Hand-over after visiting the central purchasing body for the region's public hospitals. They are preparing a framework tender for an autonomous floor scrubber: a machine that drives itself, scrubs hard indoor floors and takes the water up again. They can't staff the night shifts. We would build about 1,200 a year.

What they need:
- A cleaning path of at least 450 mm, dried in the same pass, with no wet wheel tracks behind it.
- 38 litres of clean water, and room for 38 litres of dirty water.
- 2.5 hours of work on a charge, at an average of 860 W from 24 V. Full again within 4 hours from an ordinary 230 V, 16 A socket.
- When driving itself: at most 1,100 mm long, 660 mm wide over everything, and 1,250 mm high. At most 210 kg without water.
- It must turn round on the spot in a corridor 1,500 mm wide.
- At least 0.8 m/s between wards. When not scrubbing, it must climb 8% ramps and cross door strips 10 mm high.
- A cleaner must be able to steer it by hand to teach it a route, and it must stop when let go. If it dies in a corridor, one person must be able to push it aside.
- Cleaners change whatever wears on the floor, without tools.
- An emergency stop in reach at the front and at the rear. EN 60335-2-72 and IEC 63327 apply, and the tender wants the test reports with the bid.

Floors are wet with detergent, and patients and trolleys are about.

Bids above 35,000 euros are thrown out, and those that pass are ranked on price. That leaves us a factory cost of about 9,000 euros, with tooling spread over the first three years.

## Design

## What a full tank on a ramp asks

I estimate 190 kg dry. Somebody will fill the clean tank to its brim, about 50 litres. If the dirty tank is emptied at each refill, the worst case is 240 kg or 2,350 N. An 8% ramp plus an assumed 3% rolling resistance needs 2,350 × 0.11 = 259 N. I allow 800 N on each drive wheel. I estimate up to about 107 kg on the front wheel.

The energy is 860 W × 2.5 h = 2,150 Wh. As lead-acid at 35 Wh/kg that is about 61 kg, which would bring the machine to some 222 kg, over the limit. A lithium pack of 24 V, 90 Ah would do it only while new. Packs are commonly replaced at 80% of their capacity, so this one has 120 Ah and weighs an estimated 29 kg. At some 340 Wh a litre, its cells take 2,880/340 = 8.5 of the case's 12.9 litres.

## Turning inside 1.5 m

Two driven wheels share one axle, and a caster runs 495 mm ahead. The machine pivots about the middle of the axle. Its furthest point is about 660 mm away, so it sweeps a circle of 1.32 m. A single driven and steered front wheel could turn as tightly, but it would need 259 N × 0.076 m = 20 N m alone, and a steering drive as well. Two wheels need 9.8 N m each; the bought gearmotors give 16 N m rated and 40 N m peak. At 750 degrees a second, the 152 mm wheels reach 0.99 m/s. Their 2 N m brakes hold 2 × 2 × 24 = 96 N m at the wheels, and the ramp asks 14 N m.

The tyre's crown stands 51 mm outside the output bearing, and the second bearing sits 34.5 mm further in. The outer one carries 800 × 85.5/34.5 = 2.0 kN, against a static rating of 24 kN. The inner one carries 1.2 kN, against 2.85 kN. The caster is rated for 150 kg.

## Two discs instead of one

One disc for a 450 mm path is 201 mm longer than a pair that each sweep 249 mm. The machine would grow from 960 to about 1,160 mm and sweep some 1.7 m, so it fails both limits. Two counter-rotating discs, 250 mm apart, cover 499 mm.

With 19 kg on both discs, each needs about 93 N × 0.5 friction × 0.10 m = 4.7 N m. Its gearmotor is rated at 8 N m at 220 rpm.

## Drying ahead of the drive wheels

A squeegee behind the machine would leave the drive wheels on wet floor. I put it between discs and wheels. Its blades are 547 mm wide and the tyres' outer edges 526 mm apart, so both wheels run on dried floor. Rubber side blades on the scrub deck keep the water inside.

Its carrier is towed by one ball joint, since a wide plate on two slides jams when one end lifts. Two springs of about 30 N press it down. Stepped pins with a ring at the foot let the blades sink about 10 mm and rise about 20 mm.

## A head that lifts clear and follows wear

Two arms and an upper link form a parallelogram that keeps the scrub deck level. Head and squeegee weigh an estimated 26 kg. At the top of the lift, where the lever is shortest, the actuator needs 255 N × 155/102 = 388 N of its 1,000 N. A 27 mm stroke raises the head 40 mm. A sprung slot of 24 mm in the rod's eye lets the discs follow wear and uneven floor while the screw stands still.

## Water around the middle, electrics in front

The clean water sits in two saddles joined by a hose, with the dirty-water tank nested between them. The weight hardly shifts as water changes tanks. One U-shaped tank would save the hose, but its flanks are scooped on both sides for the side cameras, and two mould halves couldn't release it. The dirty tank holds about 362 × 272 × 389 mm = 38 litres up to its float switch, which then shuts off the water and later the fan.

A steel bulkhead with foam seals parts the tanks from battery, drivers and computer under the front shroud.

## What 1,200 a year and 9,000 euros allow

Tanks, shroud, lid and rear cover are rotomoulded HDPE with 6 mm walls. Injection tools of that size would never pay back at this volume. Rotomoulding asks for generous radii, and for openings routed afterwards. In the tanks, screws go into closed, welded bosses, so none passes a wet wall.

The frame is S235, laser-cut and folded in 3, 4 and 5 mm, then powder-coated. A pressed chassis would need its own tools; here tabs in slots of the 5 mm deck plate locate most of the welded plates. Panels, grips and trims are small enough to injection-mould, mostly in ABS. Wheel and brush hubs are die-cast aluminium. Blades and flat foam seals are die-cut, and the latch bar, blade straps and guide pins near the water are stainless.

Motors, actuator, fan, charger, sensors, hinge and handle pivots are bought.

## Steering by hand, stopping by anyone

A handle fixed behind the machine would make it about 1,170 mm long, so it folds over the lid and locks at both ends. In hand steering, a paddle on the grip must stay pressed for the wheels to turn. A 300 N lean at 0.3 m is 90 N m, shared by two stops of 120 N m each. Levers on the brakes free a dead machine.

One stop button is on top at the front, one on the rear console. Both lie in series with the main contactor's coil. The charger's contact is in the same loop, so the machine can't drive off while it has mains power. A lidar, cameras and two corner scanners watch for people.

## Leads and hoses that move

The harness crosses the bulkhead in grommets. Leads to the brush motors hang in loops for the lift. A stretch hose of 38 mm bore follows the squeegee. The shroud's leads have slack, so it can stand 200 mm forward while somebody unplugs it.

## Building it and keeping it clean

The frame is welded and coated first. Scanners, pump and lift go in, then electrics, leak-tested tanks, lid, console and handle. The shroud is plugged in and bolted down. Drives, scrub head and caster follow from below; squeegee, skirt and brushes come last.

In service, the discs hang on magnets. The squeegee drops off when its yellow grip is pulled 12 mm, and the blade straps slide off studs through keyholes. With the squeegee off and the head up, each roller slides off its axle once a spring clip is pulled forward by hand. With the handle swung back, the lid opens to the debris basket.

## Check against the brief

- Path: met, 499 mm. The discs leave a nominal 1 mm between them, which relies on the bristles spreading.
- Drying: met by layout on straight runs, pick-up to be tested. In a turn on the spot, and in curves of less than about 1.25 m radius, the discs sweep outside the squeegee, so the controller has to shut off the water and lift the head first. What then stays on the floor is to be tested too.
- Water: met for the clean tank, about 50 litres to the brim. The dirty tank comes out at 38 litres with no reserve, so it is to be tested by filling. It fills first if the clean tank was filled to the brim. If the fan then stopped while water still ran, people could slip. So the float switch shuts off the water first, and the fan runs on until the floor is dry, for a time to be tested. The 8 mm left above the float take another 362 × 272 × 8 mm = 0.8 litres.
- Running time: 2,880 Wh × 0.8 / 860 W = 2.7 h, met on paper until the pack is down to 80%. The average load is to be tested, and the maker's ageing figures must show how long the pack keeps its 80%. The 30 Ah beyond a new pack's need cost money, about 7 kg and 45 minutes of charging.
- Charging: 120 Ah / 40 A = 3.0 h. Near 29 V the charger's 1,000 W give only 34 A, but even 120/34 = 3.5 h leaves half an hour for the taper; met on paper, with some 5 A from the socket.
- Size: met, about 960 × 590 × 1,120 mm, the width over soft bristles.
- Mass: 190 kg estimated, to be weighed.
- Turning: met, 1.32 m.
- Speed: met, 0.99 m/s.
- Ramp: torque met, wet grip to be tested.
- Door strips: clearance met, with 6 mm left under the crossmember, which hangs 16 mm above the floor. That is the price of tying the drives together so low. To climb a strip, a drive wheel needs about 800 N × 0.038 m = 30 N m of its 40 N m peak. Pushing the caster over with 107 kg on it takes 1,050 N × 30/40 = 788 N, or 30 N m at each drive wheel. With about 1,300 N left on the drive wheels, that asks for a grip of 788/1,300 = 0.6, and their own climb for nearly as much. Rubber on a floor wet with detergent commonly gives less, so from a standstill the crossing isn't met there. A larger caster wheel and a run-up have to be worked out before release, then tested on wet floors.
- Hand steering: stopping met, as the wheels stop when the paddle is let go; the force to steer is to be tested. Pushing a dead machine: to be tested, because the gearboxes drag, and so does the scrub head if it was left down.
- Wear parts without tools: met for discs, blades and squeegee rollers, missed for tyres and caster wheel, which are screwed or bolted on. The bristle skirt is screwed on too, but it ends 5 mm above the floor, so it hardly wears there. May a mechanic change tyres and caster wheel, as the machine must be jacked up for that? If not, quick-release mounts and a safe way to jack it up have to be worked out. The model doesn't have them, and we won't release it before this is settled.
- Stops: met, with one button 250 mm behind the front edge and 1,070 mm up, the other at the rear, 630 mm up. Both standards: to be tested, and we can't bid without the reports. The scanners have no stated safety rating, so what IEC 63327 asks of them must be settled first.
- Cost: not costed. Parts, labour and tooling, the last spread over 3,600 machines, must be summed against the 9,000 euros before we name a price. Rotomoulded skins, folded steel without press tools and bought drives serve it.

design.py (build123d, millimetres) builds the pieces and their assembly, and ends with product, the parts list, where each made piece names the folder of its shop programs. Its other words: bodies: what moves as one, the first standing still; joins: how the copies of a body hold; joints: a tree, each at 0 in the pose drawn; stops: copies that meet at the end of a range; loops: pins that close a linkage; couples: gears, screws, belts and cables; rolls: how it runs on the floor; springs: their two ends; cables: drawn only; order: each copy with the way it comes from, and how far; show: about six seconds of the product at work; slack: loose by nature, but captive; along: threaded on before the wire is fixed; limbs: a latch, tab or flap that bends as part of its piece; carries: the load of its use; yearly: how many are made in a year; spec: the ratings, loads, sizes and flows of such a product; drives: what moves each axis; unit: two parts of one bought reducer or screw; tolerances: datums, sizes and fits that matter, by piece. Part 1 of 5:

FILE: design.py
"""X forward, Y left, Z up; origin on the floor under the drive axle."""
import functools
import math

from build123d import *


SIDES = (-1, 1)  # right, left
AHEAD, ASTERN, LEFT, RIGHT, UP, DOWN = (1, 0, 0), (-1, 0, 0), (0, 1, 0), (0, -1, 0), (0, 0, 1), (0, 0, -1)
CLEAR = {3: 3.4, 4: 4.5, 5: 5.5, 6: 6.6, 8: 9, 10: 11}  # ISO 273 medium clearance holes
MOULDED_HOLE = 6.1  # for M5 through a moulded panel, with room for its shrinkage
PILOT = 3.7  # for the 4.8 thread-forming screws in injection mouldings
INSERT_D = {5: 8, 6: 10}  # holes for the blind inserts
BOSS_D, BOSS_L = {5: 13, 6: 16}, 13  # in a wet wall each insert sits in a closed polyethylene boss, spin-welded in
DRAFT, WASHER, LEAD_IN = 1.5, 1.6, 0.8


def spot(point, way):
    """Where a fastener's head bears, and the way it faces."""
    return Plane(point, z_dir=way).location


# ---------------------------------------------------------------- skins
WALL = 6  # rotomoulded walls
SKIN_Z = 234  # lower edge of tank and shroud, top of the deck plate
SHROUD_REAR, COVER_FRONT, COVER_SIDE = 266, -168, 146
RIM_Z, SEAM_Z, LID_Z = 912, 882, 922
RAKE = 4  # the tank's rim and the lid rise toward the rear; their heights hold at the tank's front
SOFT = 999  # a blend that takes all the room it has

# A row is a section through a moulding, as corners (x, y, z); CORNERS and LEVELS are the lengths of its blends.
SHROUD_ROWS = [
    [(215, 279, 234), (440, 277, 234), (596, 246, 234), (634, 160, 234), (650, 0, 234)],
    [(215, 279, 433), (440, 277, 388), (598, 244, 357), (638, 160, 354), (654, 0, 354)],
    [(215, 258, 504), (420, 254, 478), (552, 228, 458), (632, 160, 425), (644, 0, 415)],
    [(215, 260, 830), (395, 257, 829), (521, 233, 818), (619, 164, 815), (630, 0, 815)],
    [(215, 273, 858), (385, 270, 858), (506, 242, 874), (608, 167, 922), (616, 0, 930)],
    [(210, 273, 880), (345, 273, 890), (450, 257, 920), (525, 172, 993), (533, 0, 1016)],
    [(195, 273, 893), (285, 273, 912), (360, 271, 942), (400, 185, 1030), (405, 0, 1070)],
    [(120, 273, 885), (120, 273, 922), (120, 273, 955), (120, 196, 1062), (120, 0, 1108)],
]
SHROUD_CORNERS, SHROUD_LEVELS = [14, SOFT, 13, 11, SOFT], [14, 12, 28, 12, SOFT, SOFT, SOFT, 14]
SHROUD_MOULD = 240  # the shroud is moulded shut, this far back, and sawn open
NOSE = Plane((590, 0, 695), x_dir=(0, 1, 0), z_dir=(19, 0, 1))  # floor of the shroud's front recess
NOSE_ROWS = [[(108, -188, 0), (114, 188, 0)], [(150, -292, 70), (172, 262, 70)]]
NOSE_WINDOW = [(-60, 10, 16), (60, 10, 16), (60, 178, 16), (-60, 178, 16)]
NOTCH_Z = 1006  # floor of the beacon's notch
NOTCH_ROWS = [[(200, 100, NOTCH_Z), (350, 93, NOTCH_Z), (457, 76, NOTCH_Z)], [(200, 103, 1120), (350, 96, 1120), (460, 79, 1120)]]
NOTCH_WINDOW = [(300, -20, 12), (430, -20, 12), (430, 20, 12), (300, 20, 12)]
BROW = Plane((518, 0, 982), x_dir=(4, 0, -3), z_dir=(3, 0, 4))  # floor of the upper camera's pocket
BROW_ROWS = [[(-20, 56, 0), (18, 56, 0)], [(-30, 66, 40), (82, 66, 40)]]
SHROUD_MOUTH = [(258, -228, 6), (500, -228, 60), (600, -170, 40), (600, 170, 40), (500, 228, 60), (258, 228, 6)]

TANK_FRONT, TANK_REAR = 247, -166
RAKED = Pos(TANK_FRONT, 0, RIM_Z) * Rot(0, RAKE, 0) * Pos(-TANK_FRONT, 0, -RIM_Z)
raked = lambda x, y, z: (x, y, RIM_Z + (z - RIM_Z) / math.cos(math.radians(RAKE)) + (TANK_FRONT - x) * math.tan(math.radians(RAKE)))
TANK_GAP, NEST_Y = 36, 156  # the solution tank is moulded as two saddles, so that two mould halves form the scoops
TANK_FOOT = [(247, 278), (110, 280), (-25, 272), (-88, 256), (-142, 220)]
TANK_CROWN = [(247, 274), (112, 275), (-28, 268), (-82, 254), (-142, 219)]
TANK_ROWS = [  # the flank's corners, then the y and z of the inner wall
    ([(x, y, SKIN_Z) for x, y in TANK_FOOT], TANK_GAP, SKIN_Z),
    ([(x, y, 262) for x, y in TANK_FOOT], TANK_GAP, 312),
    ([(x, y, 270) for x, y in TANK_FOOT], NEST_Y, 322),
    ([(247, 278, 427), (110, 280, 453), (-25, 271, 480), (-86, 256, 488), (-142, 220, 488)], NEST_Y, 470),
    ([(247, 258, 500), (110, 247, 523), (-27, 210, 548), (-84, 256, 548), (-142, 220, 548)], NEST_Y, 540),
    ([(247, 259, 830), (120, 248, 808), (-24, 212, 742), (-82, 255, 738), (-142, 219, 738)], NEST_Y, 770),
    ([(x, y, z) for (x, y), z in zip(TANK_CROWN, (858, 844, 788, 776, 776))], NEST_Y, 810),
    ([(x, y, 866) for x, y in TANK_CROWN], NEST_Y, 866),
]
TANK_CORNERS, TANK_LEVELS = [19, SOFT, 20, 18, SOFT, 30, 24], [14, 14, 16, 14, 22, 18, 16, 4, 14]
FILL_PORT = [(96, 186, 18), (200, 186, 18), (200, 230, 18), (96, 230, 18)]
BALANCE, EMPTY_AT = (-132, 90), (-44, 269)  # x and y of the floor ports that join the saddles; x and z of the float switch
TANK_OUTLET, LEVEL_OUTLET, TANK_VENT = (10, 115), (-120, 150), (-100, -195)  # the vent lies in the right saddle's top
PORT_WALL, PORT_LIP = 3, 2  # the rubber round a float switch, squeezed, and its flange
OUTLET_D, OUTLET_OUT, VENT_D = 30, 8, 16  # welded bosses
TUB = (-148, 226, -150, 134, 465)  # recovery tank: rear, front, right, left, bottom; 38 L to its float
SUMP, SUMP_Y = [(-116, 520), (-116, 420, 16), (-44, 420, 60), (24, 438, 16), (24, 520)], (-100, 76)  # its floor falls to the drain: x and z
BASIN = (-116, 122, -128, 104, 874)
MANHOLE = [(-90, -102, 30), (96, -102, 12), (96, 78, 12), (-90, 78, 30)]
BASKET, BASKET_H, BASKET_LEAN, BASKET_WALL = (6, 94, -100, 76), 80, 10, 2.5
FAN_PIPE, INLET_PIPE, PIPE_D, PIPE_WALL = (166, -78), (166, 48), 40, 3
PIPE_TOP, FAN_END, INLET_END, CUFF_L = 931, 455, 425, 33
DRAIN_PORT, DRAIN_HOLE, DRAIN_BORE = (-78, 40, SUMP[1][1]), 34, 24  # in the sump's floor

LID_ROWS = [
    [raked(245, 275, LID_Z), (245, 275, 956), (245, 185, 1046), (245, 112, 1068), (245, 94, 1063), (245, 0, 1070)],
    [raked(150, 274, LID_Z), (150, 274, 968), (150, 183, 1055), (160, 112, 1077), (160, 94, 1079), (160, 0, 1085)],
    [raked(-10, 269, LID_Z), (-5, 269, 982), (56, 183, 1061), (98, 112, 1081), (99, 94, 1083), (104, 0, 1089)],
    [raked(-62, 256, LID_Z), (-60, 256, 985), (-14, 194, 1010), (34, 112, 1025), (35, 94, 1026), (42, 0, 1030)],
    [raked(-126, 226, LID_Z), (-126, 226, 987), (-106, 176, 1004), (-92, 102, 1015), (-92, 84, 1016), (-90, 0, 1019)],
    [raked(-162, 130, LID_Z), (-162, 130, 986), (-162, 100, 1002), (-162, 60, 1008), (-162, 42, 1009), (-162, 0, 1010)],
]
LID_CORNERS, LID_LEVELS = [14, 9, 10, 7, 7, SOFT], [14, SOFT, 16, 18, SOFT, 14]
LID_ROOMS = [(30, 200, -128, 104, 978), (80, 216, 172, 244, 954)]  # air chamber, room for the fill cover
GASKET, GASKET_W, GROOVE = [(-134, -160, 50), (228, -160, 30), (228, 134, 30), (-134, 134, 50)], 12, 6
HINGE_AT, HINGE_X, LID_OPEN = (0, -264, 923), (-14, 110), 95
LEAF_Y, LEAF_TOP = -250, 945  # back and roof of the lid's notch

COVER_ROWS = [  # z, the y of the left side, then the rear's two left and two right corners (x, y)
    (221, 34, (-190, 34), (-208, 8), (-208, -112), (-186, -138)),
    (284, 46, (-200, 46), (-238, 14), (-238, -96), (-188, -146)),
    (322, 146, (-212, 146), (-250, 96), (-250, -84), (-188, -146)),
    (415, 146, (-222, 146), (-281, 86), (-281, -53), (-188, -146)),
    (562, 146, (-222, 146), (-281, 86), (-281, -53), (-188, -146)),
    (588, 146, (-226, 146), (-256, 122), (-256, -78), (-188, -146)),
    (672, 146, (-226, 146), (-256, 122), (-256, -104), (-214, -146)),
    (696, 146, (-262, 146), (-288, 126), (-288, -126), (-262, -146)),
    (798, 146, (-262, 146), (-288, 126), (-288, -126), (-262, -146)),
    (896, 146, (-156, 146), (-180, 126), (-180, -126), (-156, -146)),
]
COVER_CORNERS, COVER_LEVELS = [18, 15, 15, 15, 15, 18], [15, 22, 22, 40, 13, 13, 13, 15, 14, 12]
COVER_MOULD = -110  # the cover is moulded shut, this far forward, and routed open
COVER_POCKETS, POCKET_H, POCKET_IN = [(-248, -126, 730), (-248, 126, 730), (-228, 126, 382)], 38, 8  # each one's screw; their height, and how far they reach inboard of it
SLOPE = Plane((-234, 0, 847), x_dir=(0, -1, 0), z_dir=(-98, 0, 108))  # the console's top
SWITCH_X, APRON_X, APRON_Z = -256, -288, 745
SCREEN_WINDOW = [(-86, -60, 6), (86, -60, 6), (86, 40, 6), (-86, 40, 6)]
SWITCH_WINDOW = [(-66, 610, 8), (88, 610, 8), (88, 650, 8), (-66, 650, 8)]  # y and z
TRIM_T, TRIM_GAP = 3, 0.4
UPPER_TRIM = [(-175, 668), (-36, 668, 4), (-22, 736, 14), (183, 824, 4), (176, 877, 4), (-175, 898)]  # x and z
TRIM_BAND, BAND_H = [(-84, 650), (20, 650), (82, 770), (64, 826, 8), (-84, 762, 16)], 1.2  # raised round the side camera
LOWER_TRIM = [(-175, 239), (35, 239, 3), (-20, 352, 8), (-110, 356, 90), (-175, 376)]
UPPER_INBOARD, LOWER_INBOARD = 178, 192  # how far they wrap round the tank's corner

# ---------------------------------------------------------------- frame
PLATE, SHEET, LIGHT = 5, 4, 3  # steel thicknesses
DECK_Z = SKIN_Z - PLATE
DECK_HALF = [(-160, 150, 30), (-140, 214, 40), (-84, 250, 60), (0, 268, 60), (480, 266, 40), (590, 222, 30), (606, 90, 30)]
DECK_TONGUE = (-180, -104, 12)  # under the rear post: x, right and left y
DECK_WAY = [(70, -32, 14), (240, -32, 14), (240, 32, 14), (70, 32, 14)]  # hose and harness
DECK_BUSHES = [(387, s * 166) for s in SIDES]  # for the brush motors' leads
SMALL_WAY, LARGE_WAY = 32, 50  # holes for cable grommets
DECK_WINDOW = [(-40, -28, 12), (52, -28, 12), (52, 160, 12), (-40, 160, 12)]
TAB_L, TAB_H, TAB_PLAY = 24, 4, 0.1  # tabs locate the welded plates in slots of the deck
REAR_TABS, FRONT_TABS, CASTER_TABS, BULKHEAD_TABS, POST_TABS = (0, 200), (232, 480), (486, 530), (-190, 190), (-76, -16)
AXLE_Z, RAIL_Y, PILOT_D, GEARBOX_PITCH = 76, 186, 40, 32
REAR_RAIL = [(-138, 42), (-62, 42, 10), (-46, 28, 6), (48, 28, 8), (54, 118, 20), (84, 146, 30), (104, 196, 24), (235, 196, 4), (235, DECK_Z), (-40, DECK_Z), (-42, 131, 10), (-138, 131, 5)]
FRONT_RAIL_Y = 224
FRONT_RAIL = [(205, DECK_Z), (205, 196, 4), (404, 196, 24), (414, 107, 6), (505, 107), (505, DECK_Z)]
TIE_Z = 16  # underside of the crossmember
TIE_HALF = [(44, 160, 10), (29, 140, 30), (29, 100, 90), (20, 40, 90)]
GUARD_X, GUARD_Y, GUARD_Z = -142, 208, (42, 135)
CASTER_X, CASTER_Z, CASTER_TRAIL, CASTER_R = 527, 126, 32, 50
CASTER_BOX = (462, 590, 74)  # rear, front, half width of its floor
BUMPER = [(472, -264), (603, -264, 65), (648, 0, 750), (603, 264, 65), (472, 264)]  # inner face of the band
BUMPER_Z, BUMPER_PLATE_Z = (55, 154), 103
SKIRT_Z, SKIRT_PITCH = (5, 54, 92), 9
SKIRT_FLARE, SKIRT_FADE = (24, 6), 130  # at its ends and in front, and the run between them
SCANNERS = [Pos(-97, -198, DECK_Z) * Rot(0, 0, -135), Pos(548, 166, DECK_Z) * Rot(0, 0, 45)]
CAGE = [(-36, -26), (-36, -42, 3), (18, -42, 3), (42, -18, 3), (42, 18, 3), (18, 42, 3), (-36, 42, 3), (-36, 26)]
CAGE_LEG = 35  # its two legs end here, in the scanner's blind quarter
CAGE_H, CAGE_VENTS = 77, [(a, (-4, 4)) for a in (-45, 0, 45)] + [(90 * s, [s * y for y in (-4, 4, 12, 20)]) for s in SIDES]  # each face's bearing and its slots
BULKHEAD_X = 254
BULKHEAD_HALF = [(276, SKIN_Z), (276, 424, 30), (255, 500, 30), (257, 830, 20), (270, 860, 20), (270, 944, 20), (187, 1043, 20), (100, 1058, 10)]
SEAL_T, SEAL_W = 12, 14  # the shroud's edge squeezes the foam to 8
NOTCH_SEAL, NOTCH_DRAINS = 93, [(s * 80, NOTCH_Z + 6) for s in SIDES]  # the seal dips under the beacon's notch, which drains to the wet side
POST_X, POST_TOP, RIB_Y = -172, 852, -92  # rear post
SHELF_Z, SHELF_Y = 450, (-134, 104)  # carries the recovery tank and the fan
MAST_X, MAST_Y, MAST_TOP = 548, 75, 904
STAY_X, STAY_Y, STAY_W = 287, 70, 22  # ties the shroud's top to the mast
BATTERY = (368, MAST_X, 130, 276)  # rear, front, half width, height; GC2 case

# ---------------------------------------------------------------- drives
MOTOR_BACK, SHAFT_D, KEY = 62, 20, 6  # DIN 6885 key 6 x 6
WHEEL_Y, WHEEL_W, RIM_R = 210, 53, 51
DRIVES = [Plane((0, s * RAIL_Y, AXLE_Z), x_dir=AHEAD, z_dir=(0, s, 0)).location for s in SIDES]
WHEELS = [d * Pos(0, 0, WHEEL_Y - RAIL_Y) for d in DRIVES]
DRIVE_RATIO, BRUSH_RATIO = 24, 14
BRAKE_TURN = 20  # of the hand release

# ---------------------------------------------------------------- scrub head and squeegee
BRUSH_X, BRUSH_Y, BRUSH_R, BRISTLE_H, BLOCK_TOP = 298, 125, 118, 32, 49
BRUSHES = [Pos(BRUSH_X, s * BRUSH_Y, 0) for s in SIDES]
TUFT_RINGS = [(78, 78, 32), (90, 90, 36), (101, 104, 42), (112, 120, 46)]  # radius at the block and on the floor, and count
WATER_R, WATER_HOLES, WATER_D = 90, 12, 6  # the water runs down through these, inside a dam
SPINDLE_D, SPINDLE_KEY, MAGNET_R, MAGNET_SEAT = 16, 5, 62, 15.1  # DIN 6885 key 5 x 5
HEAD_Z = 69  # underside of the scrub deck
HEAD_TOP = HEAD_Z + SHEET
HEAD_EDGE = ((174, 234), (390, 256))  # where the deck's side flanges start to bend
BLADE_T, STRAP_T, BLADE_TOP, STRAP_Z = 3, 2, 102, 52
BLADE_GRIP = BLADE_T - 0.3  # a blade under its strap
STUD_D, STUD_HEAD, KEYHOLE = 6, 9.5, 10  # the straps slide this far on their studs and lift off
BLADE_WALL = 3.46  # from a squeegee blade to the inside of the body's drafted wall
PIVOT, ARM_END, LINK_RISE = (434, 135), (280, 111), 60  # x and z
ARM_Y, LINK_Y, LEVER_Y = 217, 37, -13  # link and lever
ROD_END, CASE_END, LIFT_STROKE, LIFT_SLOT = (325, 150), (325, 400), 27, 24  # the sprung slot in the rod's eye lets the head float and presses it down
PIN_D, BUSH_D, LINK_GAP = 12, 14, 2  # the gap holds a bush's flange and 1 of play
BAR_D, BAR_TAP, BAR_DRILL = 20, 16, 22
GUIDES, GUIDE_TOP = [(200, s * 207.5) for s in SIDES], 172
GUIDE_D, GUIDE_NECK, GUIDE_HOLE, GUIDE_WASHER = 18, 10, 15, 1.5
SQUEEGEE_FRONT, SQUEEGEE_BACK, SQUEEGEE_R, SQUEEGEE_W, SQUEEGEE_Z = 155, 95, 660, 551, (30, 92)
PORT_X, PORT_D, CUFF_TOP, SPIGOT_H = 126, 38, 135, 38  # takes 38 mm suction hose
PORT_SEAL = (6, 4)  # foam, free and squeezed
BALL, BALL_D, BALL_W = (290, SQUEEGEE_Z[1]), 22, 10  # x and z of the ball joint that tows the squeegee, GE12
SQUEEGEE_POSTS = [(135, 129), (127, -66), (135, -129)]
ROLLER_X, ROLLER_Y, ROLLER_R, ROLLER_W = 66, 133, 23, 23
ROLLER_Z = ROLLER_R + 3  # the blades bend by 3 before the rollers touch
RELEASE = (149, -236, 120)
LATCH_X, LATCH_TAB, LATCH_TRAVEL, LATCH_STUD = (114, 166), -190, 12, (13, 7)  # the yellow grip pulls a bar off three studs (head, neck)
FEEDS = [(236, s * 62) for s in SIDES]

# ---------------------------------------------------------------- handle
HANDLE_X, HANDLE_Z, HANDLE_SWING, BUTTON_UP, BUTTON_IN = -190, 792, 90, 31, 8
CHEEK_Y, BLOCK_Y, TUBE_D, TUBE_WALL, TUBE_BEND = 139.5, 199, 25, 2, 50
TUBE_Y, TUBE_START, TUBE_END = BLOCK_Y - TUBE_D / 2, 872, -70
GRIP_Z, GRIP_H, SHELL = 1077, 20, 3
GRIP = [(-168, -218, 10), (52, -214, 112), (52, 214, 112), (-168, 218, 10), (-168, 156, 10), (2, 156, 62), (2, -156, 62), (-168, -156, 10)]
GRIP_CROWN = [(-190, GRIP_Z + 2), (-150, GRIP_Z + GRIP_H, 60), (70, GRIP_Z + GRIP_H)]  # side views, x and z
GRIP_KEEL = [(-190, GRIP_Z - 42), (-142, GRIP_Z - GRIP_H, 60), (70, GRIP_Z - GRIP_H)]
GRIP_BOSSES = [(x, s * y) for s in SIDES for x, y in ((-50, 186), (27, 70))]
PADDLE = [(-181, -194, 18), (26, -186, 90), (26, 186, 90), (-181, 194, 18), (-181, 130, 12), (-110, 130, 10), (-92, 142, 16), (-10, 142, 56), (-10, -142, 56), (-92, -142, 16), (-110, -130, 10), (-181, -130, 12)]
PADDLE_TOP = 1118
PADDLE_CROWN = [(-200, 1084), (-160, PADDLE_TOP, 70), (40, PADDLE_TOP)]
PADDLE_WEB, WEB_KEEL = [(-88, -144), (-8, -144, 58), (-8, 144, 58), (-88, 144)], [(-100, 1072), (-30, 1036, 30), (10, 1036)]
PADDLE_BOSSES, PADDLE_TIPS = [(-120, s * 171) for s in SIDES], [(15, s * 30) for s in SIDES]
PADDLE_ROOT, PADDLE_GAP = -102, 3  # hold to run: the paddle bends here, and brings two magnets this far down to the grip
HUBS = [Plane((HANDLE_X, s * CHEEK_Y, HANDLE_Z), x_dir=UP, z_dir=(0, s, 0)).location for s in SIDES]

# ---------------------------------------------------------------- panels and fittings
TOP_PANEL, TOP_PANEL_Z = [(271, -90, 6), (450, -72, 60), (450, 72, 60), (271, 90, 6)], 1038
PANEL_FOOT, PANEL_SEAL = NOTCH_Z + 4, 6  # its rim stands on a foam gasket
BEACON_X, STOP_X, LIDAR_Z, CAMERA_Z = 325, 405, 762, 848
SENSOR_PANEL, PANEL_H = [(-100, -180, 42), (100, -180, 42), (106, 180, 46), (-106, 180, 46)], 14
BEZEL, BEZEL_H = [(-112, -70, 6), (0, -112, 260), (112, -70, 6), (112, 68, 6), (-112, 68, 6)], 9
SWITCH_Z, STOP_Y, KEY_Y, USB_Y, PANEL_HOLE = 630, 62, 2, -42, 22.5  # 22 mm panel switches
HOOKS = [Plane((-210, -124, z), x_dir=(0, 0, up), z_dir=(-1, -1, 0)).location for z, up in ((348, -1), (562, 1))]
GLAND = Plane((-242, -92, 470), z_dir=(-1, -1, 0)).location  # the mains cord leaves here
MAINS_PLUG = spot((-232, -176, 484), DOWN)
DRAIN_X, DRAIN_Y, DRAIN_D, DRAIN_ELBOW = -190, 180, 32, (80, 258)
CLIP_Z = (362, 474, 621)
FRONT_FACE = BULKHEAD_X + SHEET
BOARD_W, BOARD_H, BOARD_T, BOARD_HOLES, STANDOFF = 130, 90, 1.6, (60, 40), 10
on_bulkhead = lambda y, z, out=0: Plane((FRONT_FACE + out, y, z), x_dir=LEFT, z_dir=AHEAD).location
COMPUTER, DRIVERS, BOARD = on_bulkhead(0, 785), [on_bulkhead(-135, z) for z in (460, 610)], on_bulkhead(125, 610, STANDOFF)
PLUGS = {"supply": (-45, -36), "lift": (-26, -36), "pump": (-7, -36), "valve": (11, -36), "coil": (27, -36), "beacon": (42, -36), "key": (-46, 36), "stops": (-25, 36), "floats": (-4, 36), "position": (9, 36), "handle": (24, 36), "CAN": (42, 36)}
CONTACTOR, FUSE = on_bulkhead(125, 470), on_bulkhead(130, 380)
CHARGER = Plane((POST_X, -10, 490), x_dir=RIGHT, z_dir=ASTERN).location
PUMP, VALVE = (Plane((x, y, DECK_Z), x_dir=RIGHT, z_dir=DOWN).location for x, y in ((-68, 70), (20, -85)))
EAR = 4  # thickness of the mounting ears of bought units

# ---------------------------------------------------------------- fasteners
around = lambda place, xs, ys, z: [place * Pos(x, y, z) for x in xs for y in ys]
GEARBOX_BOLTS = [spot((x, s * (RAIL_Y + PLATE), AXLE_Z + GEARBOX_PITCH), (0, s, 0)) for s in SIDES for x in (-GEARBOX_PITCH, GEARBOX_PITCH)]
TIE_BOLTS = [spot((x, s * (RAIL_Y + PLATE + SHEET), AXLE_Z - GEARBOX_PITCH), (0, s, 0)) for s in SIDES for x in (-GEARBOX_PITCH, GEARBOX_PITCH)]
GUARD_BOLTS = [spot((GUARD_X - LIGHT, s * 198.5, z), ASTERN) for s in SIDES for z in (63, 110)]
TIE_SCREWS = [Pos(GUARD_X + 18, s * y, GUARD_Z[1]) for s in SIDES for y in (47, 92, 137)]
CASTER_BOLTS = [spot((CASTER_X + x, s * 47, CASTER_Z - EAR), DOWN) for x in (-39, 39) for s in SIDES]
SCANNER_HOLES, SCANNER_SEAT, KEY_HOLE = [(s * 19, -s * 19) for s in SIDES], 26, 7  # the plates below have holes for screw and key
SCANNER_SCREWS = [p * spot((x, y, -SCANNER_SEAT), DOWN) for p in SCANNERS for x, y in SCANNER_HOLES]
TANK_BOLTS = [spot((x, s * y, DECK_Z), DOWN) for s in SIDES for x, y in ((30, 236), (175, 250), (-80, 128))]
TANK_HOLE = 8  # the tanks grow by 1.4 with warm water
SHROUD_BOLTS = [spot((x, s * y, DECK_Z), DOWN) for s in SIDES for x, y in ((300, 247), (450, 243))]
MAST_BOLTS = [spot((578, s * 50, SKIN_Z + SHEET), UP) for s in SIDES]
MAST_DOWELS = [Pos(580, s * 26, DECK_Z) for s in SIDES]  # keep the lidar's aim
MAST_SCREWS = [spot((FRONT_FACE + SHEET, s * 50, MAST_TOP + 26), AHEAD) for s in SIDES]
TUB_BOLTS, TUB_GAP = [spot((POST_X, s * 60, 620), ASTERN) for s in SIDES], TUB[0] - POST_X - SHEET
EARTH, LUG_T = Plane((POST_X, 30, 362), x_dir=UP, z_dir=ASTERN).location, 0.8  # on bare steel, masked from the coat
BRACKETS = [Pos(x, y, SKIN_Z) * Rot(0, 0, a) for x, y, a in ((458, -BATTERY[2], 180), (458, BATTERY[2], 0), (BATTERY[0], -80, 90))]
BRACKET_HOLES = [Pos(x, 22, LIGHT) for x in (-20, 20)]
STRAP_BOLTS = [b * p for b in BRACKETS for p in BRACKET_HOLES]
UNIT_SCREWS = [*around(COMPUTER, (-118, 118), (-55, 55), EAR), *(p for d in DRIVERS for p in around(d, (-72, 72), (-40, 40), EAR)), *around(CONTACTOR, (-36, 36), (0,), EAR), *around(FUSE, (-44, 44), (0,), EAR)]
CHARGER_SCREWS = around(CHARGER, (-45, 45), (-92, 92), EAR)
WATER_SCREWS = around(PUMP, (-30, 30), (0,), EAR) + around(VALVE, (-26, 26), (0,), EAR)
BOARD_SCREWS = around(BOARD, *[(-v, v) for v in BOARD_HOLES], BOARD_T)
FAN_SCREWS = [Pos(*FAN_PIPE, SHELF_Z + LIGHT) * Rot(0, 0, 120 * k) * Pos(48, 0, 0) for k in range(3)]
LIDAR_SCREWS = [spot((MAST_X, y, LIDAR_Z + z), ASTERN) for y in (-24, 24) for z in (-18, 18)] + [spot((MAST_X, 0, CAMERA_Z + z), ASTERN) for z in (-10, 10)]
MOTOR_BOLTS = [b * Rot(0, 0, 45 + 90 * k) * Pos(66, 0, HEAD_TOP + 8) for b in BRUSHES for k in range(4)]
RING_SCREWS = [Rot(0, 0, 60 + 120 * k) * spot((MAGNET_R, 0, BRISTLE_H), DOWN) for k in range(3)]
MAGNETS = [Rot(0, 0, 120 * k) * Pos(MAGNET_R, 0, BLOCK_TOP + SHEET) for k in range(3)]
MAIN_PINS = [spot((PIVOT[0], s * (ARM_Y + PLATE + 8), PIVOT[1]), (0, s, 0)) for s in SIDES]
ARM_PINS = [spot((ARM_END[0], s * (ARM_Y + 6), ARM_END[1]), (0, s, 0)) for s in SIDES]
LINK_PINS = [spot((x, LINK_Y - 1, z + LINK_RISE), RIGHT) for x, z in (PIVOT, ARM_END)]
ACTUATOR_PINS = [spot((x, LEVER_Y + PLATE + 16, z), LEFT) for x, z in (ROD_END, CASE_END)]
ROLLER_PINS = [spot((ROLLER_X, s * (ROLLER_Y - 25), ROLLER_Z), (0, -s, 0)) for s in SIDES]
GUIDE_SCREWS = [spot((x, y, HEAD_Z), DOWN) for x, y in GUIDES] + [spot((x, y, GUIDE_TOP + GUIDE_WASHER), UP) for x, y in GUIDES]
SQUEEGEE_STUDS = [Pos(x, y, SQUEEGEE_Z[1]) for x, y in SQUEEGEE_POSTS]
LATCH_Z = SQUEEGEE_Z[1] + SHEET
LATCH_SCREWS = [Pos(140, s * 95, LATCH_Z + LIGHT + 0.3) for s in SIDES]
BALL_PIN = [spot((BALL[0], -BALL_W / 2, BALL[1]), RIGHT)]
FEED_BARBS = [Pos(x, y, HEAD_TOP) for x, y in FEEDS]
SQUEEGEE_AXIS = Pos(SQUEEGEE_BACK + SQUEEGEE_R, 0, STRAP_Z)
FRONT_BLADE_SCREWS = [spot((SQUEEGEE_FRONT + BLADE_GRIP + STRAP_T, y, STRAP_Z), AHEAD) for y in (-186, -96, 96, 186)]
REAR_BLADE_SCREWS = [SQUEEGEE_AXIS * Rot(0, 0, a) * spot((-SQUEEGEE_R - BLADE_GRIP - STRAP_T, 0, 0), ASTERN) for a in (-15, -3.5, 3.5, 15)]
BLOCK_HOLES = [(-16, 14), (16, 14)]
HUB_HOLES, LEAD_HOLE = [(s * 14, 0) for s in SIDES], 9
HUB_BOLTS = [h * spot((x, y, -SHEET), DOWN) for h in HUBS for x, y in HUB_HOLES]
BLOCK_SCREWS = [spot((HANDLE_X + x, s * (BLOCK_Y + LIGHT), HANDLE_Z + z), (0, s, 0)) for s in SIDES for x, z in BLOCK_HOLES]
TUBE_BOLTS = [spot((HANDLE_X - TUBE_D / 2 - LIGHT - WASHER, s * TUBE_Y, z), ASTERN) for s in SIDES for z in (892, 913, 934)]
TUBE_SCREWS = [spot((x, s * TUBE_Y, GRIP_Z - GRIP_H), DOWN) for s in SIDES for x in (-116, -84)]
GRIP_SCREWS = [spot((x, y, GRIP_Z - SHELL), DOWN) for x, y in GRIP_BOSSES]
PADDLE_SCREWS = [spot((x, y, GRIP_Z + GRIP_H - SHELL), DOWN) for x, y in PADDLE_BOSSES]
NOSE_SCREWS = [NOSE.location * spot((x, y, -WALL), DOWN) for x in (-80, 80) for y in (-148, 148)]
STAY_SCREWS, TOP_SCREWS = ([spot((x, s * y, TOP_PANEL_Z), UP) for s in SIDES] for x, y in ((STAY_X, 41), (STOP_X, 33)))
BROW_SCREWS = [BROW.location * spot((0, s * 36, -WALL), DOWN) for s in SIDES]
BEZEL_SCREWS = around(SLOPE.location, (-101, 101), (-54, 54), BEZEL_H)
APRON_SCREWS = [spot((APRON_X + WALL, s * 50, APRON_Z), AHEAD) for s in SIDES]
SWITCH_SCREWS = [spot((SWITCH_X - STRAP_T, y, SWITCH_Z + z), ASTERN) for y in (-74, 98) for z in (-20, 20)]
HOOK_SCREWS = [h * spot((0, 0, -WALL), DOWN) for h in HOOKS]
CLIP_SCREWS = [spot((DRAIN_X, COVER_SIDE + SHELL, z + 26), LEFT) for z in CLIP_Z]
COVER_SCREWS = [spot(p, ASTERN) for p in COVER_POCKETS]
HINGE_FEET = [RAKED * spot((x, -234, RIM_Z + LIGHT), UP) for x in (6, 90)]
HINGE_SCREWS = [RAKED * spot((x, LEAF_Y - LIGHT, 934), RIGHT) for x in (0, 22, 74, 96)]
TETHER_EYES = [RAKED * Plane((146, -16, RIM_Z), x_dir=ASTERN, z_dir=UP).location, Plane((150, -16, LID_ROOMS[0][4]), x_dir=ASTERN, z_dir=DOWN).location]  # a wire rope holds the open lid

CLIP_T = 1.5
LEVEL_CLIPS = [Plane((-134.5, 217.5, z), x_dir=(-13, -15, 0), z_dir=(-15, 13, 0)).location for z in (409, 551)]
TRIM_SCREWS = [spot((x, s * y, z), (a, s * b, 0)) for s in SIDES for x, y, z, a, b in ((114, 276.9, 862, -0.02, 1), (-135.1, 220.5, 682, -0.74, 0.67), (-135.1, 219.9, 884, -0.73, 0.68))]
LOWER_TRIM_SCREWS = [spot((x, -y, z), (a, -b, 0)) for x, y, z, a, b in ((20, 278.2, 250, -0.05, 1), (-28, 274.1, 338, -0.17, 0.99), (-135.1, 222.4, 345, -0.75, 0.66))]
SIDE_CAMERAS = [Plane((20.1, s * 260.3, 791.4), x_dir=(76, s * 10, 32), z_dir=(19, s * 70, -67)).offset(BAND_H).location for s in SIDES]
CONDUIT, CONDUIT_D, CAMERA_WAY = (19, 794), 16, 12  # x and z of the tube through each saddle that passes the camera's M8 plug
CAMERA_SCREWS = [p for c in SIDE_CAMERAS for p in around(c, (-38, 38), (0,), LIGHT)]
EDGE_WAY = (Vector(HEAD_EDGE[1]) - Vector(HEAD_EDGE[0])).normalized()
BLADES = [Plane((HEAD_EDGE[0][0], s * HEAD_EDGE[0][1], 0), x_dir=(EDGE_WAY.X, s * EDGE_WAY.Y, 0), z_dir=(-EDGE_WAY.Y, s * EDGE_WAY.X, 0)).offset(2 * SHEET) for s in SIDES]
STRAP_HOLES = (30, 186)
STRAPS = [Pos(0, 0, STRAP_Z) * b.offset(BLADE_GRIP).location for b in BLADES]
BLADE_SCREWS = [p for s in STRAPS for p in around(s, STRAP_HOLES, (0,), STRAP_T)]
RELEASE_SCREW = [spot((RELEASE[0], LATCH_TAB + LIGHT, RELEASE[2]), LEFT)]
SKIRT_Y, SKIRT_HOLDER = 76, 5  # height of the skirt's screws, thickness of its holder
BUMPER_WAY = (Vector(BUMPER[2][:2]) - Vector(BUMPER[1][:2])).normalized()
SKIRT_SCREWS = [spot((x, s * (BUMPER[-1][1] + LIGHT + SKIRT_HOLDER), SKIRT_Y), (0, s, 0)) for s in SIDES for x in (492, 516)]
SKIRT_SCREWS += [spot((BUMPER[1][0] + BUMPER_WAY.X * run, s * (BUMPER[-1][1] - BUMPER_WAY.Y * run), SKIRT_Y), (BUMPER_WAY.Y, s * BUMPER_WAY.X, 0)) * Pos(0, 0, LIGHT + SKIRT_HOLDER) for s in SIDES for run in (72, 96)]
SKIRT_SCREWS += [spot((BUMPER[2][0] - BUMPER[2][2] * (1 / BUMPER_WAY.Y - 1) + LIGHT + SKIRT_HOLDER, 0, SKIRT_Y), AHEAD)]
FLOATS = [spot((TUB[1], -16, 860), AHEAD), spot((EMPTY_AT[0], TANK_GAP, EMPTY_AT[1]), RIGHT)]  # recovery tank full, solution tank empty
DRAIN_BARB, VENT = spot(DRAIN_PORT, DOWN), RAKED * Pos(*TANK_VENT, SEAM_Z)
OUTLETS = [Plane((BALANCE[0], s * BALANCE[1], SKIN_Z), x_dir=(0, -s, 0), z_dir=DOWN).location for s in SIDES] + [spot((*p, SKIN_Z), DOWN) for p in (TANK_OUTLET, LEVEL_OUTLET)]
SWITCHES = [spot((SWITCH_X - STRAP_T, y, SWITCH_Z), ASTERN) for y in (STOP_Y, KEY_Y, USB_Y)]
TOP_SWITCHES = [Pos(x, 0, TOP_PANEL_Z) for x in (STOP_X, BEACON_X)]
seat = lambda spots, depth: [p * Pos(0, 0, -depth) for p in spots]
under = lambda spots, depth: [p * Pos(0, 0, -depth) * Rot(180, 0, 0) for p in spots]
LEVEL_CLIPS += [Plane(TRIM_SCREWS[5].position, x_dir=TRIM_SCREWS[5].z_axis.direction.rotate(Axis.Z, 90), z_dir=TRIM_SCREWS[5].z_axis.direction).location]  # the top one shares the trim's screw
PIVOT_PINS = MAIN_PINS + ARM_PINS + LINK_PINS
JAM_NUTS = under(ARM_PINS + LINK_PINS, 8 + PLATE) + under(ACTUATOR_PINS, 16 + PLATE) + under(ROLLER_PINS, 25 + SHEET) + under(FEED_BARBS, SHEET) + under(BALL_PIN, BALL_W + PLATE)
BLADE_STUDS = FRONT_BLADE_SCREWS + REAR_BLADE_SCREWS + BLADE_SCREWS
INSERTS = {
    "Right solution tank": seat(TRIM_SCREWS[:3] + LOWER_TRIM_SCREWS, TRIM_T + 0.5) + seat(CAMERA_SCREWS[:2], LIGHT + BAND_H + TRIM_T + 1.3),
    "Left solution tank": seat(TRIM_SCREWS[3:], TRIM_T + 0.5) + seat(CAMERA_SCREWS[2:], LIGHT + BAND_H + TRIM_T + 1.3) + LEVEL_CLIPS[:2],
    "Recovery tank": seat(HINGE_FEET, LIGHT) + TETHER_EYES[:1], "Lid": seat(HINGE_SCREWS, LIGHT) + TETHER_EYES[1:],
    "Rear cover": seat(BEZEL_SCREWS, BEZEL_H) + seat(SWITCH_SCREWS, STRAP_T), "Shroud": seat(TOP_SCREWS, TOP_PANEL_Z - NOTCH_Z),
}
LARGE_INSERTS = seat(TANK_BOLTS + SHROUD_BOLTS, PLATE) + seat(TUB_BOLTS, SHEET + TUB_GAP) + SQUEEGEE_STUDS
TANKS = ("Right solution tank", "Left solution tank", "Recovery tank")
LARGE_BOSSES = seat(TANK_BOLTS, PLATE) + seat(TUB_BOLTS, SHEET + TUB_GAP)
SMALL_WAYS, SHROUD_SOCKET = [Pos(*p, SKIN_Z) for p in DECK_BUSHES], Pos(365, 0, MAST_TOP)
LARGE_WAYS = [on_bulkhead(y, z) for y, z in ((-60, 345), (60, 345), (-16, 680))] + [spot((POST_X, y, z), ASTERN) for y, z in ((-55, 345), (0, 720))]


# ---------------------------------------------------------------- sculpted skins
def spans(lengths, blends, closed):
    """The flats and blends along a polygon, each as three places (corner number and fraction)."""
    count, out, cuts = len(blends), [], []
    for k, length in enumerate(lengths):
        a, b = blends[k] / length, blends[(k + 1) % count] / length
        if a + b > 0.9:
            a = 0.5 if min(a, b) >= 0.5 else min(a, 0.5) if a < b else 1 - min(b, 0.5)
            b = 1 - a
        cuts.append((a, b))
    for k in range(count) if closed else range(1, count - 1):
        a, b = cuts[k]
        out.append((k - cuts[k - 1][1], k, k + a))
        if a + b < 0.999 and (closed or k < count - 2):
            out.append((k + a, k + (1 + a - b) / 2, k + 1 - b))
    return out


def shares(span, t, count):
    """What each corner gives to the point at t on a span, and to the direction there."""
    point, way = {}, {}
    for place, p, w in zip(span, ((1 - t) ** 2, 2 * t * (1 - t), t * t), (t - 1, 1 - 2 * t, t)):
        for k, f in ((math.floor(place), 1 - place % 1), (math.floor(place) + 1, place % 1)):
            point[k % count] = point.get(k % count, 0) + p * f
            way[k % count] = way.get(k % count, 0) + w * f
    return point, way


# The control points of a Bezier curve through three or five evenly spaced points
QUADRATIC = [(1, 0, 0), (-1 / 2, 2, -1 / 2), (0, 0, 1)]
QUARTIC = [(1, 0, 0, 0, 0), (-13 / 12, 4, -3, 4 / 3, -1 / 4), (13 / 18, -32 / 9, 20 / 3, -32 / 9, 13 / 18), (-1 / 4, 4 / 3, -3, 4, -13 / 12), (0, 0, 0, 0, 1)]


def skin(rows, corners, levels, wall=0, mirrored=(1, -1, 1), close=False):
    """A loft through sections, its corners and levels blended and its two flat ends rounded; wall moves it inward.
    With mirrored, each row is half a section; with close, the wall keeps its thickness round tight blends."""
    image = lambda p: tuple(v * m for v, m in zip(p, mirrored))
    others = [k for k, p in enumerate(rows[0]) if mirrored and image(p) != p][::-1]
    sizes = corners + [corners[k] for k in others]
    loops = [[Vector(p) for p in r] + [Vector(image(r[k])) for k in others] for r in rows]

    facing = lambda loop: sum((p.cross(q) for p, q in zip(loop, loop[1:] + loop[:1])), Vector()).normalized()

    def inset(loop, by):
        ways = [(q - p).normalized() for p, q in zip(loop, loop[1:] + loop[:1])]
        return [p + facing(loop).cross(a + b) * (by / (1 + a.dot(b))) for p, a, b in zip(loop, ways[-1:] + ways, ways)]

    net = [inset(loops[0], levels[0]), *loops, inset(loops[-1], levels[-1])]
    n, m = len(sizes), len(net)
    round_ = spans([sum((r[(k + 1) % n] - r[k]).length for r in loops) / len(loops) for k in range(n)], sizes, True)
    along = spans([levels[0], *(sum((q - p).length for p, q in zip(a, b)) / n for a, b in zip(loops, loops[1:])), levels[-1]], [0, *levels, 0], False)
    blend = lambda u, v: sum((net[j][i] * (a * b) for i, a in u.items() for j, b in v.items()), Vector())
    inward = -wall * math.copysign(1, facing(loops[0]).dot(loops[1][0] - loops[0][0]))
    weights = QUARTIC if close else QUADRATIC
    control = lambda *points: [sum((p * w for p, w in zip(points, row)), Vector()) for row in weights]
    steps = [k / (len(weights) - 1) for k in range(len(weights))]
    faces, rims = [], ([], [])
    for s in round_:
        us = [shares(s, t, n) for t in steps]
        for k, r in enumerate(along):
            vs = [shares(r, t, m) for t in steps]
            grid = [control(*(blend(u, v) + blend(du, v).cross(blend(u, dv)).normalized() * inward for u, du in us)) for v, dv in vs]
            faces.append(Face.make_bezier_surface([control(*column) for column in zip(*grid)]))
            if k == 0:
                rims[0].append(Edge.make_bezier(*grid[0]))
            if k == len(along) - 1:
                rims[1].append(Edge.make_bezier(*grid[-1]))
    solid = Solid(Shell(faces + [Face(Wire(rim)) for rim in rims]))
    return solid if solid.volume > 0 else Solid(solid.wrapped.Reversed())


def block(x0, x1, y0, y1, z0, z1, r=0, grow=0):
    """A box between its faces, its edges rounded by r; grow moves all faces outward."""
    box = Solid.make_box(x1 - x0 + 2 * grow, y1 - y0 + 2 * grow, z1 - z0 + 2 * grow, Plane((x0 - grow, y0 - grow, z0 - grow)))
    return box.fillet(r + grow, box.edges()) if r and r + grow > 0 else box


def blended(body, tool, r, cut=True):
    """The body less (or with) the tool, with a fillet along the new edges."""
    result = body.cut(tool) if cut else body.fuse(tool)
    return result.fillet(r, new_edges(body, tool, combined=result))


# ---------------------------------------------------------------- sketches and features
def shifted(points, by, closed=True):
    """Corners (x, y, radius) moved to the right of their way by a distance, their radii with them."""
    out = []
    for k, p in enumerate(points):
        here = Vector(p[:2])
        a = (here - Vector(points[k - 1][:2])).normalized() if closed or k else None
        b = (Vector(points[(k + 1) % len(points)][:2]) - here).normalized() if closed or k < len(points) - 1 else a
        a = b if a is None else a
        moved = here + Vector(a.Y + b.Y, -a.X - b.X) * (by / (1 + a.dot(b)))
        out.append((moved.X, moved.Y, max(p[2] + by * math.copysign(1, a.cross(b).Z), 0.5) if len(p) > 2 and p[2] else 0))
    return out


def outline(points, grow=0):
    """A face through corners (x, y) or (x, y, radius), facing +Z; grow moves its edge outward."""
    if sum(a[0] * b[1] - a[1] * b[0] for a, b in zip(points, [*points[1:], points[0]])) < 0:
        points = points[::-1]
    points, marks = shifted(points, grow), []
    for k, (x, y, r) in enumerate(points):
        here = Vector(x, y)
        a, b = ((Vector(points[j % len(points)][:2]) - here).normalized() for j in (k - 1, k + 1))
        half = math.radians(a.get_angle(b)) / 2
        marks.append((here + a * (r / math.tan(half)), here + (a + b).normalized() * (r / math.sin(half) - r), here + b * (r / math.tan(half))) if r else (here,))
    edges = []
    for mark, after in zip(marks, marks[1:] + marks[:1]):
        edges += [Edge.make_three_point_arc(*mark)] if len(mark) > 1 else []
        edges += [Edge.make_line(mark[-1], after[0])] if (mark[-1] - after[0]).length > 1e-6 else []
    return Face(Wire(edges))


def oblong(x0, x1, y0, y1, r=0):
    return [(x0, y0, r), (x1, y0, r), (x1, y1, r), (x0, y1, r)]


def both(half, about="x"):
    """Half an outline and its mirror image about an axis."""
    return [*half, *((p[0], -p[1], *p[2:]) if about == "x" else (-p[0], *p[1:]) for p in half[::-1])]


def strip(path, t, start=0):
    """The section of a folded sheet that lies to the right of a path of corners (x, y, radius)."""
    return outline(shifted(path, start, False) + shifted(path, start + t, False)[::-1])


def link(a, ra, b, rb):
    """A bar with round ends about two points."""
    a, b = Vector(a), Vector(b)
    way = (b - a).normalized()
    turn = math.degrees(math.acos((ra - rb) / (b - a).length))
    p, q = way.rotate(Axis.Z, turn), way.rotate(Axis.Z, -turn)
    arcs = [Edge.make_three_point_arc(a + p * ra, a - way * ra, a + q * ra), Edge.make_three_point_arc(b + q * rb, b + way * rb, b + p * rb)]
    return Face(Wire([arcs[0], Edge.make_line(a + q * ra, b + q * rb), arcs[1], Edge.make_line(b + p * rb, a + p * ra)]))


def tabs(places, base, way=1):
    """Tabs on an edge that lies at base, to add to its sketch."""
    return [outline(oblong(u - TAB_L / 2, u + TAB_L / 2, base - way, base + way * TAB_H)) for u in places]


def keyhole(at, way, neck, head):
    """A slot for a stud's neck at a point, and the hole that lets its head out a step further along way."""
    far = tuple(a + w for a, w in zip(at, way))
    return (Sketch() + [link(at, neck / 2 + 0.2, far, neck / 2 + 0.2), Face(Wire.make_circle(head / 2 + 0.4, Plane((*far, 0))))]).face()


def sector(r0, r1, z0, z1, start, sweep):
    """Part of a ring about Z."""
    return Rot(0, 0, start) * Solid.revolve(Plane.XZ * outline(oblong(r0, r1, z0, z1)), sweep, Axis.Z)


def flank(y):
    """Sketches in x and z; the extrusion runs toward -y."""
    return Plane.XZ.offset(-y)


def fold(plane, a, b, angle, t, height=0, shape=None, r=None):
    """The bend and flange that leave a sheet (0 to t above the plane, to the left of a to b) along that line; a positive angle folds up.
    shape: the flange's outline, along the line and out from the bend."""
    r = r or t
    a, b = (plane.from_local_coords(Vector(p)) for p in (a, b))
    way, length = (b - a).normalized(), (b - a).length
    axis = Axis(a + plane.z_dir * (t + r if angle > 0 else -r), way * -math.copysign(1, angle))
    root = Face(Wire.make_polygon([a, b, b + plane.z_dir * t, a + plane.z_dir * t]))
    flat = Plane(a + plane.z_dir * t, x_dir=way, z_dir=-plane.z_dir) * outline(shape or [(0, 0), (length, 0), (length, height, 3), (0, height, 3)])
    return [Solid.revolve(root, abs(angle), axis), Solid.extrude(flat, -plane.z_dir * t).rotate(axis, abs(angle))]

def drill(spots, d, depth=10, above=1):
    """Holes along each fastener, from above its head's seat to a depth below it."""
    return [p * Solid.make_cylinder(d / 2, depth + above, Plane.XY.offset(-depth)) for p in spots]


def rod(a, b, d):
    return Solid.make_cylinder(d / 2, (Vector(b) - Vector(a)).length, Plane(a, z_dir=Vector(b) - Vector(a)))


def turned(profile, at=(0, 0, 0)):
    """A body of revolution about Z from corners (radius, z) or (radius, z, fillet)."""
    return Pos(at) * Solid.revolve(Plane.XZ * outline(profile), 360, Axis.Z)


def drafted(points, z0, z1, grow=0, edge=0, angle=DRAFT):
    """An outline raised from z0 to z1 with draft, its far edge rounded."""
    ends = [Pos(0, 0, z) * outline(points, grow - abs(z - z0) * math.tan(math.radians(angle))).outer_wire() for z in (z0, z1)]
    body = Solid.make_loft(ends, ruled=True)
    return body.fillet(edge, body.faces().sort_by(Axis.Z)[-1 if z1 > z0 else 0].edges()) if edge else body


def peg(x, y, d, z0, z1, angle=0.7):
    """A boss or core pin, d across at z0, that tapers toward z1."""
    return Solid.make_cone(d / 2, d / 2 - abs(z1 - z0) * math.tan(math.radians(angle)), abs(z1 - z0), Plane((x, y, z0), z_dir=(0, 0, z1 - z0)))


def piped(points, d, r):
    """A round section along a polyline with bends of radius r."""
    with BuildLine() as way:
        FilletPolyline(*points, radius=r)
    return Solid.sweep(Face(Wire.make_circle(d / 2, Plane(points[0], z_dir=Vector(points[1]) - Vector(points[0])))), way.wire())


def where(spots):
    return [tuple(p.position)[:2] for p in spots]


# ---------------------------------------------------------------- rotomoulded bodies; with wall, the room inside
@functools.cache
def shroud_body(wall=0):
    body = skin(SHROUD_ROWS, SHROUD_CORNERS, SHROUD_LEVELS, wall)
    body = blended(body, NOSE * skin(NOSE_ROWS, [50, 55], [6, 6], -wall, (-1, 1, 1)), 11 - wall)
    body = blended(body, skin(NOTCH_ROWS, [10, SOFT, 62], [5, 5], -wall), 11 - wall)
    body = blended(body, BROW * skin(BROW_ROWS, [10, 10], [3, 3], -wall, close=wall > 0), 9 - wall)
    return body.cut(block(0, SHROUD_MOULD + wall, -400, 400, 0, 1300))


@functools.cache
def saddle_body(side, wall=0, top=None):
    top = top or (RIM_Z if side > 0 else SEAM_Z)
    rows = [[(x, side * y, z) for x, y, z in (*flank_, (TANK_REAR, inner, level), (TANK_FRONT, inner, level))] for flank_, inner, level in TANK_ROWS]
    rows.append([raked(x, y, top) for x, y, _ in rows[-1]])
    return skin(rows, TANK_CORNERS, TANK_LEVELS, wall, None, wall > 0)


@functools.cache
def recovery_body(wall=0):
    rim = [*((x, -y) for x, y in TANK_CROWN), (TANK_REAR, -140), (TANK_REAR, NEST_Y - 3), (TANK_FRONT, NEST_Y - 3)]
    body = skin([[raked(x, y, z) for x, y in rim] for z in (SEAM_Z + 0.5, RIM_Z)], [19, SOFT, 20, 18, SOFT, SOFT, 22, 19], [13, 13], wall, None)
    tub = Solid.extrude(Pos(0, 0, TUB[4] + wall) * outline(oblong(*TUB[:4], 30), -wall), (0, 0, 500))
    tub = tub.cut(RAKED * block(-300, 300, -300, 300, (SEAM_Z + RIM_Z) / 2, 1100))
    body = blended(body, tub.fillet(16 - wall, tub.faces().sort_by(Axis.Z)[0].edges()), 4 + wall, cut=False)
    sump = Solid.extrude(flank(SUMP_Y[0] + wall) * outline(SUMP, -wall), (0, SUMP_Y[1] - SUMP_Y[0] - 2 * wall, 0))
    cheeks = [edge for face in sump.faces().filter_by(Plane.XZ) for edge in face.edges() if edge.center().Z < SUMP[0][1] - 2 * WALL]
    body = blended(body, sump.fillet(14 - wall, cheeks), 4 + wall, cut=False)
    return blended(body, block(*BASIN, 990, 14, wall), 11 - wall)


@functools.cache
def lid_body(wall=0):
    body = skin(LID_ROWS, LID_CORNERS, LID_LEVELS, wall)
    for *plan, top in LID_ROOMS:
        body = blended(body, block(*plan, 850, top, 10, wall), 10 - wall)
    notch = block(HINGE_X[0] - 6, HINGE_X[1] + 8, -320, LEAF_Y, 880, 1000, 0, wall).cut(RAKED * block(-200, 300, -400, 0, LEAF_TOP + wall, 1100))
    notch = notch.fillet(5 + wall, notch.edges())
    ring = [drafted(GASKET, LID_Z + GROOVE + wall, LID_Z - 1, grow, angle=angle) for grow, angle in ((wall, -2), (-GASKET_W - wall, 2))]
    groove = ring[0].cut(ring[1])
    groove = groove.fillet(2 + wall, groove.faces().sort_by(Axis.Z)[-1].edges())
    return (body.cut(notch) if wall else blended(body, notch, WALL + 1)).cut(RAKED * groove)


@functools.cache
def cover_body(wall=0):
    rows = [[(x, y, z) for x, y in ((COVER_MOULD, left), *rear, (COVER_MOULD, rear[-1][1]))] for z, left, *rear in COVER_ROWS]
    body = skin(rows, COVER_CORNERS, COVER_LEVELS, wall, None)
    for x, y, z in COVER_POCKETS:
        plan = oblong(*sorted((y - math.copysign(POCKET_IN, y), 2 * y)), z - POCKET_H / 2, z + POCKET_H / 2, 12)
        pocket = Solid.extrude(Plane.YZ.offset(x + wall) * outline(plan, wall), (-80, 0, 0))
        pocket = pocket.fillet(3 + wall, pocket.faces().sort_by(Axis.X)[-1].edges())
        body = body.cut(pocket) if wall else blended(body, pocket, WALL)
    return body


# ---------------------------------------------------------------- tanks and covers
def make_shroud():
    with BuildPart() as shroud:
        add(shroud_body())
        add(shroud_body(WALL), mode=Mode.SUBTRACT)
        split(bisect_by=Plane.YZ.offset(SHROUD_REAR))  # routed open
        extrude(Plane.XY.offset(SKIN_Z - 1) * outline(SHROUD_MOUTH), amount=WALL + 2, mode=Mode.SUBTRACT)
        extrude(NOSE * outline(NOSE_WINDOW), amount=WALL + 2, both=True, mode=Mode.SUBTRACT)
        extrude(Plane.XY.offset(NOTCH_Z) * outline(NOTCH_WINDOW), amount=WALL + 2, both=True, mode=Mode.SUBTRACT)
        add(drill(NOSE_SCREWS, CLEAR[5], WALL + 1) + drill(BROW_SCREWS, CLEAR[4], WALL + 1) + drill([BROW.location], 14, WALL + 1), mode=Mode.SUBTRACT)
        add(drill(seat(SHROUD_BOLTS, PLATE), INSERT_D[6], WALL + 1) + drill(INSERTS["Shroud"], INSERT_D[5], WALL + 1) + drill(seat(STAY_SCREWS, TOP_PANEL_Z - NOTCH_Z), CLEAR[6], WALL + 1), mode=Mode.SUBTRACT)
    return shroud.part


def saddle_holes(side):
    """Each hole of a saddle tank: its mouth, size and depth."""
    mine = lambda spots: [p for p in spots if p.position.Y * side > 0]
    small = [(p, BOSS_D[5], BOSS_L + 1) for p in INSERTS[TANKS[side > 0]]]
    large = [(p, BOSS_D[6], 10) for p in seat(mine(TANK_BOLTS), PLATE)]
    ports = [(p, OUTLET_D, 10) for p in mine(OUTLETS)] + [(FLOATS[1], 20 + 2 * PORT_WALL, 10) if side > 0 else (VENT, VENT_D, 10)]
    return small + large + ports + [(spot((CONDUIT[0], side * NEST_Y, CONDUIT[1]), (0, -side, 0)), CONDUIT_D, 116)]


def saddle(side):
    with BuildPart() as tank:
        add(saddle_body(side))
        add(saddle_body(side, WALL), mode=Mode.SUBTRACT)
        if side > 0:
            extrude(RAKED * Pos(0, 0, RIM_Z) * outline(FILL_PORT), amount=WALL + 1, both=True, mode=Mode.SUBTRACT)
        add([hole for p, d, depth in saddle_holes(side) for hole in drill([p], d, depth)], mode=Mode.SUBTRACT)
    return tank.part


def make_right_solution_tank():
    return saddle(-1)


def make_left_solution_tank():
    return saddle(1)


def recovery_holes():
    pipes = [spot(at, way) for p in (FAN_PIPE, INLET_PIPE) for at, way in ((raked(*p, RIM_Z + 2), UP), ((*p, TUB[4]), DOWN))]
    inserts = [(p, BOSS_D[5]) for p in INSERTS["Recovery tank"]] + [(p, BOSS_D[6]) for p in seat(TUB_BOLTS, SHEET + TUB_GAP)]
    return [(p, PIPE_D) for p in pipes] + inserts + [(FLOATS[0], 20 + 2 * PORT_WALL), (DRAIN_BARB, DRAIN_HOLE)]


def make_recovery_tank():
    with BuildPart() as tank:
        add(recovery_body())
        add(recovery_body(WALL), mode=Mode.SUBTRACT)
        extrude(Plane.XY.offset(BASIN[4]) * outline(MANHOLE), amount=WALL + 1, both=True, mode=Mode.SUBTRACT)
        add([hole for p, d in recovery_holes() for hole in drill([p], d, WALL + 5)], mode=Mode.SUBTRACT)
    return tank.part


def standpipe(end):
    with BuildPart() as pipe:
        with BuildSketch():
            Circle(PIPE_D / 2)
            Circle(PIPE_D / 2 - PIPE_WALL, mode=Mode.SUBTRACT)
        extrude(amount=PIPE_TOP - end)
    return pipe.part


def make_fan_pipe():
    return standpipe(FAN_END)


def make_inlet_pipe():
    return standpipe(INLET_END)


CONDUIT_L, CONDUIT_WALL, CONDUIT_MITRE = 100, 2, 44


def make_camera_conduit():
    with BuildPart() as pipe:
        with BuildSketch():
            Circle(CONDUIT_D / 2)
            Circle(CONDUIT_D / 2 - CONDUIT_WALL, mode=Mode.SUBTRACT)
        extrude(amount=CONDUIT_L + CONDUIT_D)
        split(bisect_by=Plane.XY.offset(CONDUIT_L).rotated((0, -CONDUIT_MITRE, 0)), keep=Keep.BOTTOM)
    return pipe.part


def make_lid():
    with BuildPart() as lid:
        add(lid_body())
        add(lid_body(WALL), mode=Mode.SUBTRACT)
        add(drill(INSERTS["Lid"], INSERT_D[5], WALL + 5), mode=Mode.SUBTRACT)
    return lid.part


GASKET_T = 18  # free; the foam is squeezed to 12
LID_SEAL_H, LID_SEAL_WALL, LID_SEAL_GRIP = 12, 1.5, 0.8  # its hollow bulb: 25 N squeezes it to 10, and the lid's weight gives 38; its ribbed foot is so much wider than the groove a side


def make_lid_gasket():
    def band(grow, top, high):
        return Solid.extrude(Pos(0, 0, LID_Z - RIM_Z + top) * outline(GASKET, grow).cut(outline(GASKET, -grow - GASKET_W)), (0, 0, -high))

    def bulb(inset):
        ring = band(-0.2 - inset, -inset, LID_SEAL_H - 2 * inset)
        return ring.fillet(5 - inset, ring.faces().sort_by(Axis.Z)[0].edges())

    return solid(bulb(0), band(-0.7, GROOVE, GROOVE), *(band(LID_SEAL_GRIP, top, 1.2) for top in (1.8, 4)), less=[bulb(LID_SEAL_WALL)])


def make_fan_gasket():
    with BuildPart() as gasket:
        revolve(Plane.XZ * outline([(PIPE_D / 2, 0), (36, 0), (35.5, GASKET_T), (PIPE_D / 2 + 0.5, GASKET_T)]), Axis.Z)
    return gasket.part


PAD_T, PAD_GAP = 6, 4


def make_battery_pad():
    return flat(outline(oblong(-38, 38, -29, -9)), [], PAD_T)


HUB_SLOT, DRAIN_SLOT = 48, 38  # open toward the front
COVER_VENTS = [(-190, y) for y in (-90, -60, -30)]  # air for the charger enters here


def cover_holes():
    clear = [(p, CLEAR[5], 10) for p in under(APRON_SCREWS + HOOK_SCREWS, WALL)] + [(p, CLEAR[4], 10) for p in seat(CLIP_SCREWS, SHELL) + COVER_SCREWS]
    inserts = [(p, INSERT_D[5], 10) for p in INSERTS["Rear cover"]]
    slots = [(spot((HANDLE_X, s * COVER_SIDE, HANDLE_Z), (0, s, 0)), HUB_SLOT, 14) for s in SIDES] + [(spot((DRAIN_X, DRAIN_ELBOW[0], 280), DOWN), DRAIN_SLOT, 44)]
    return clear + inserts + slots + [(p, 16, 10) for p in [GLAND, *(spot((*p, COVER_ROWS[0][0]), DOWN) for p in COVER_VENTS)]]
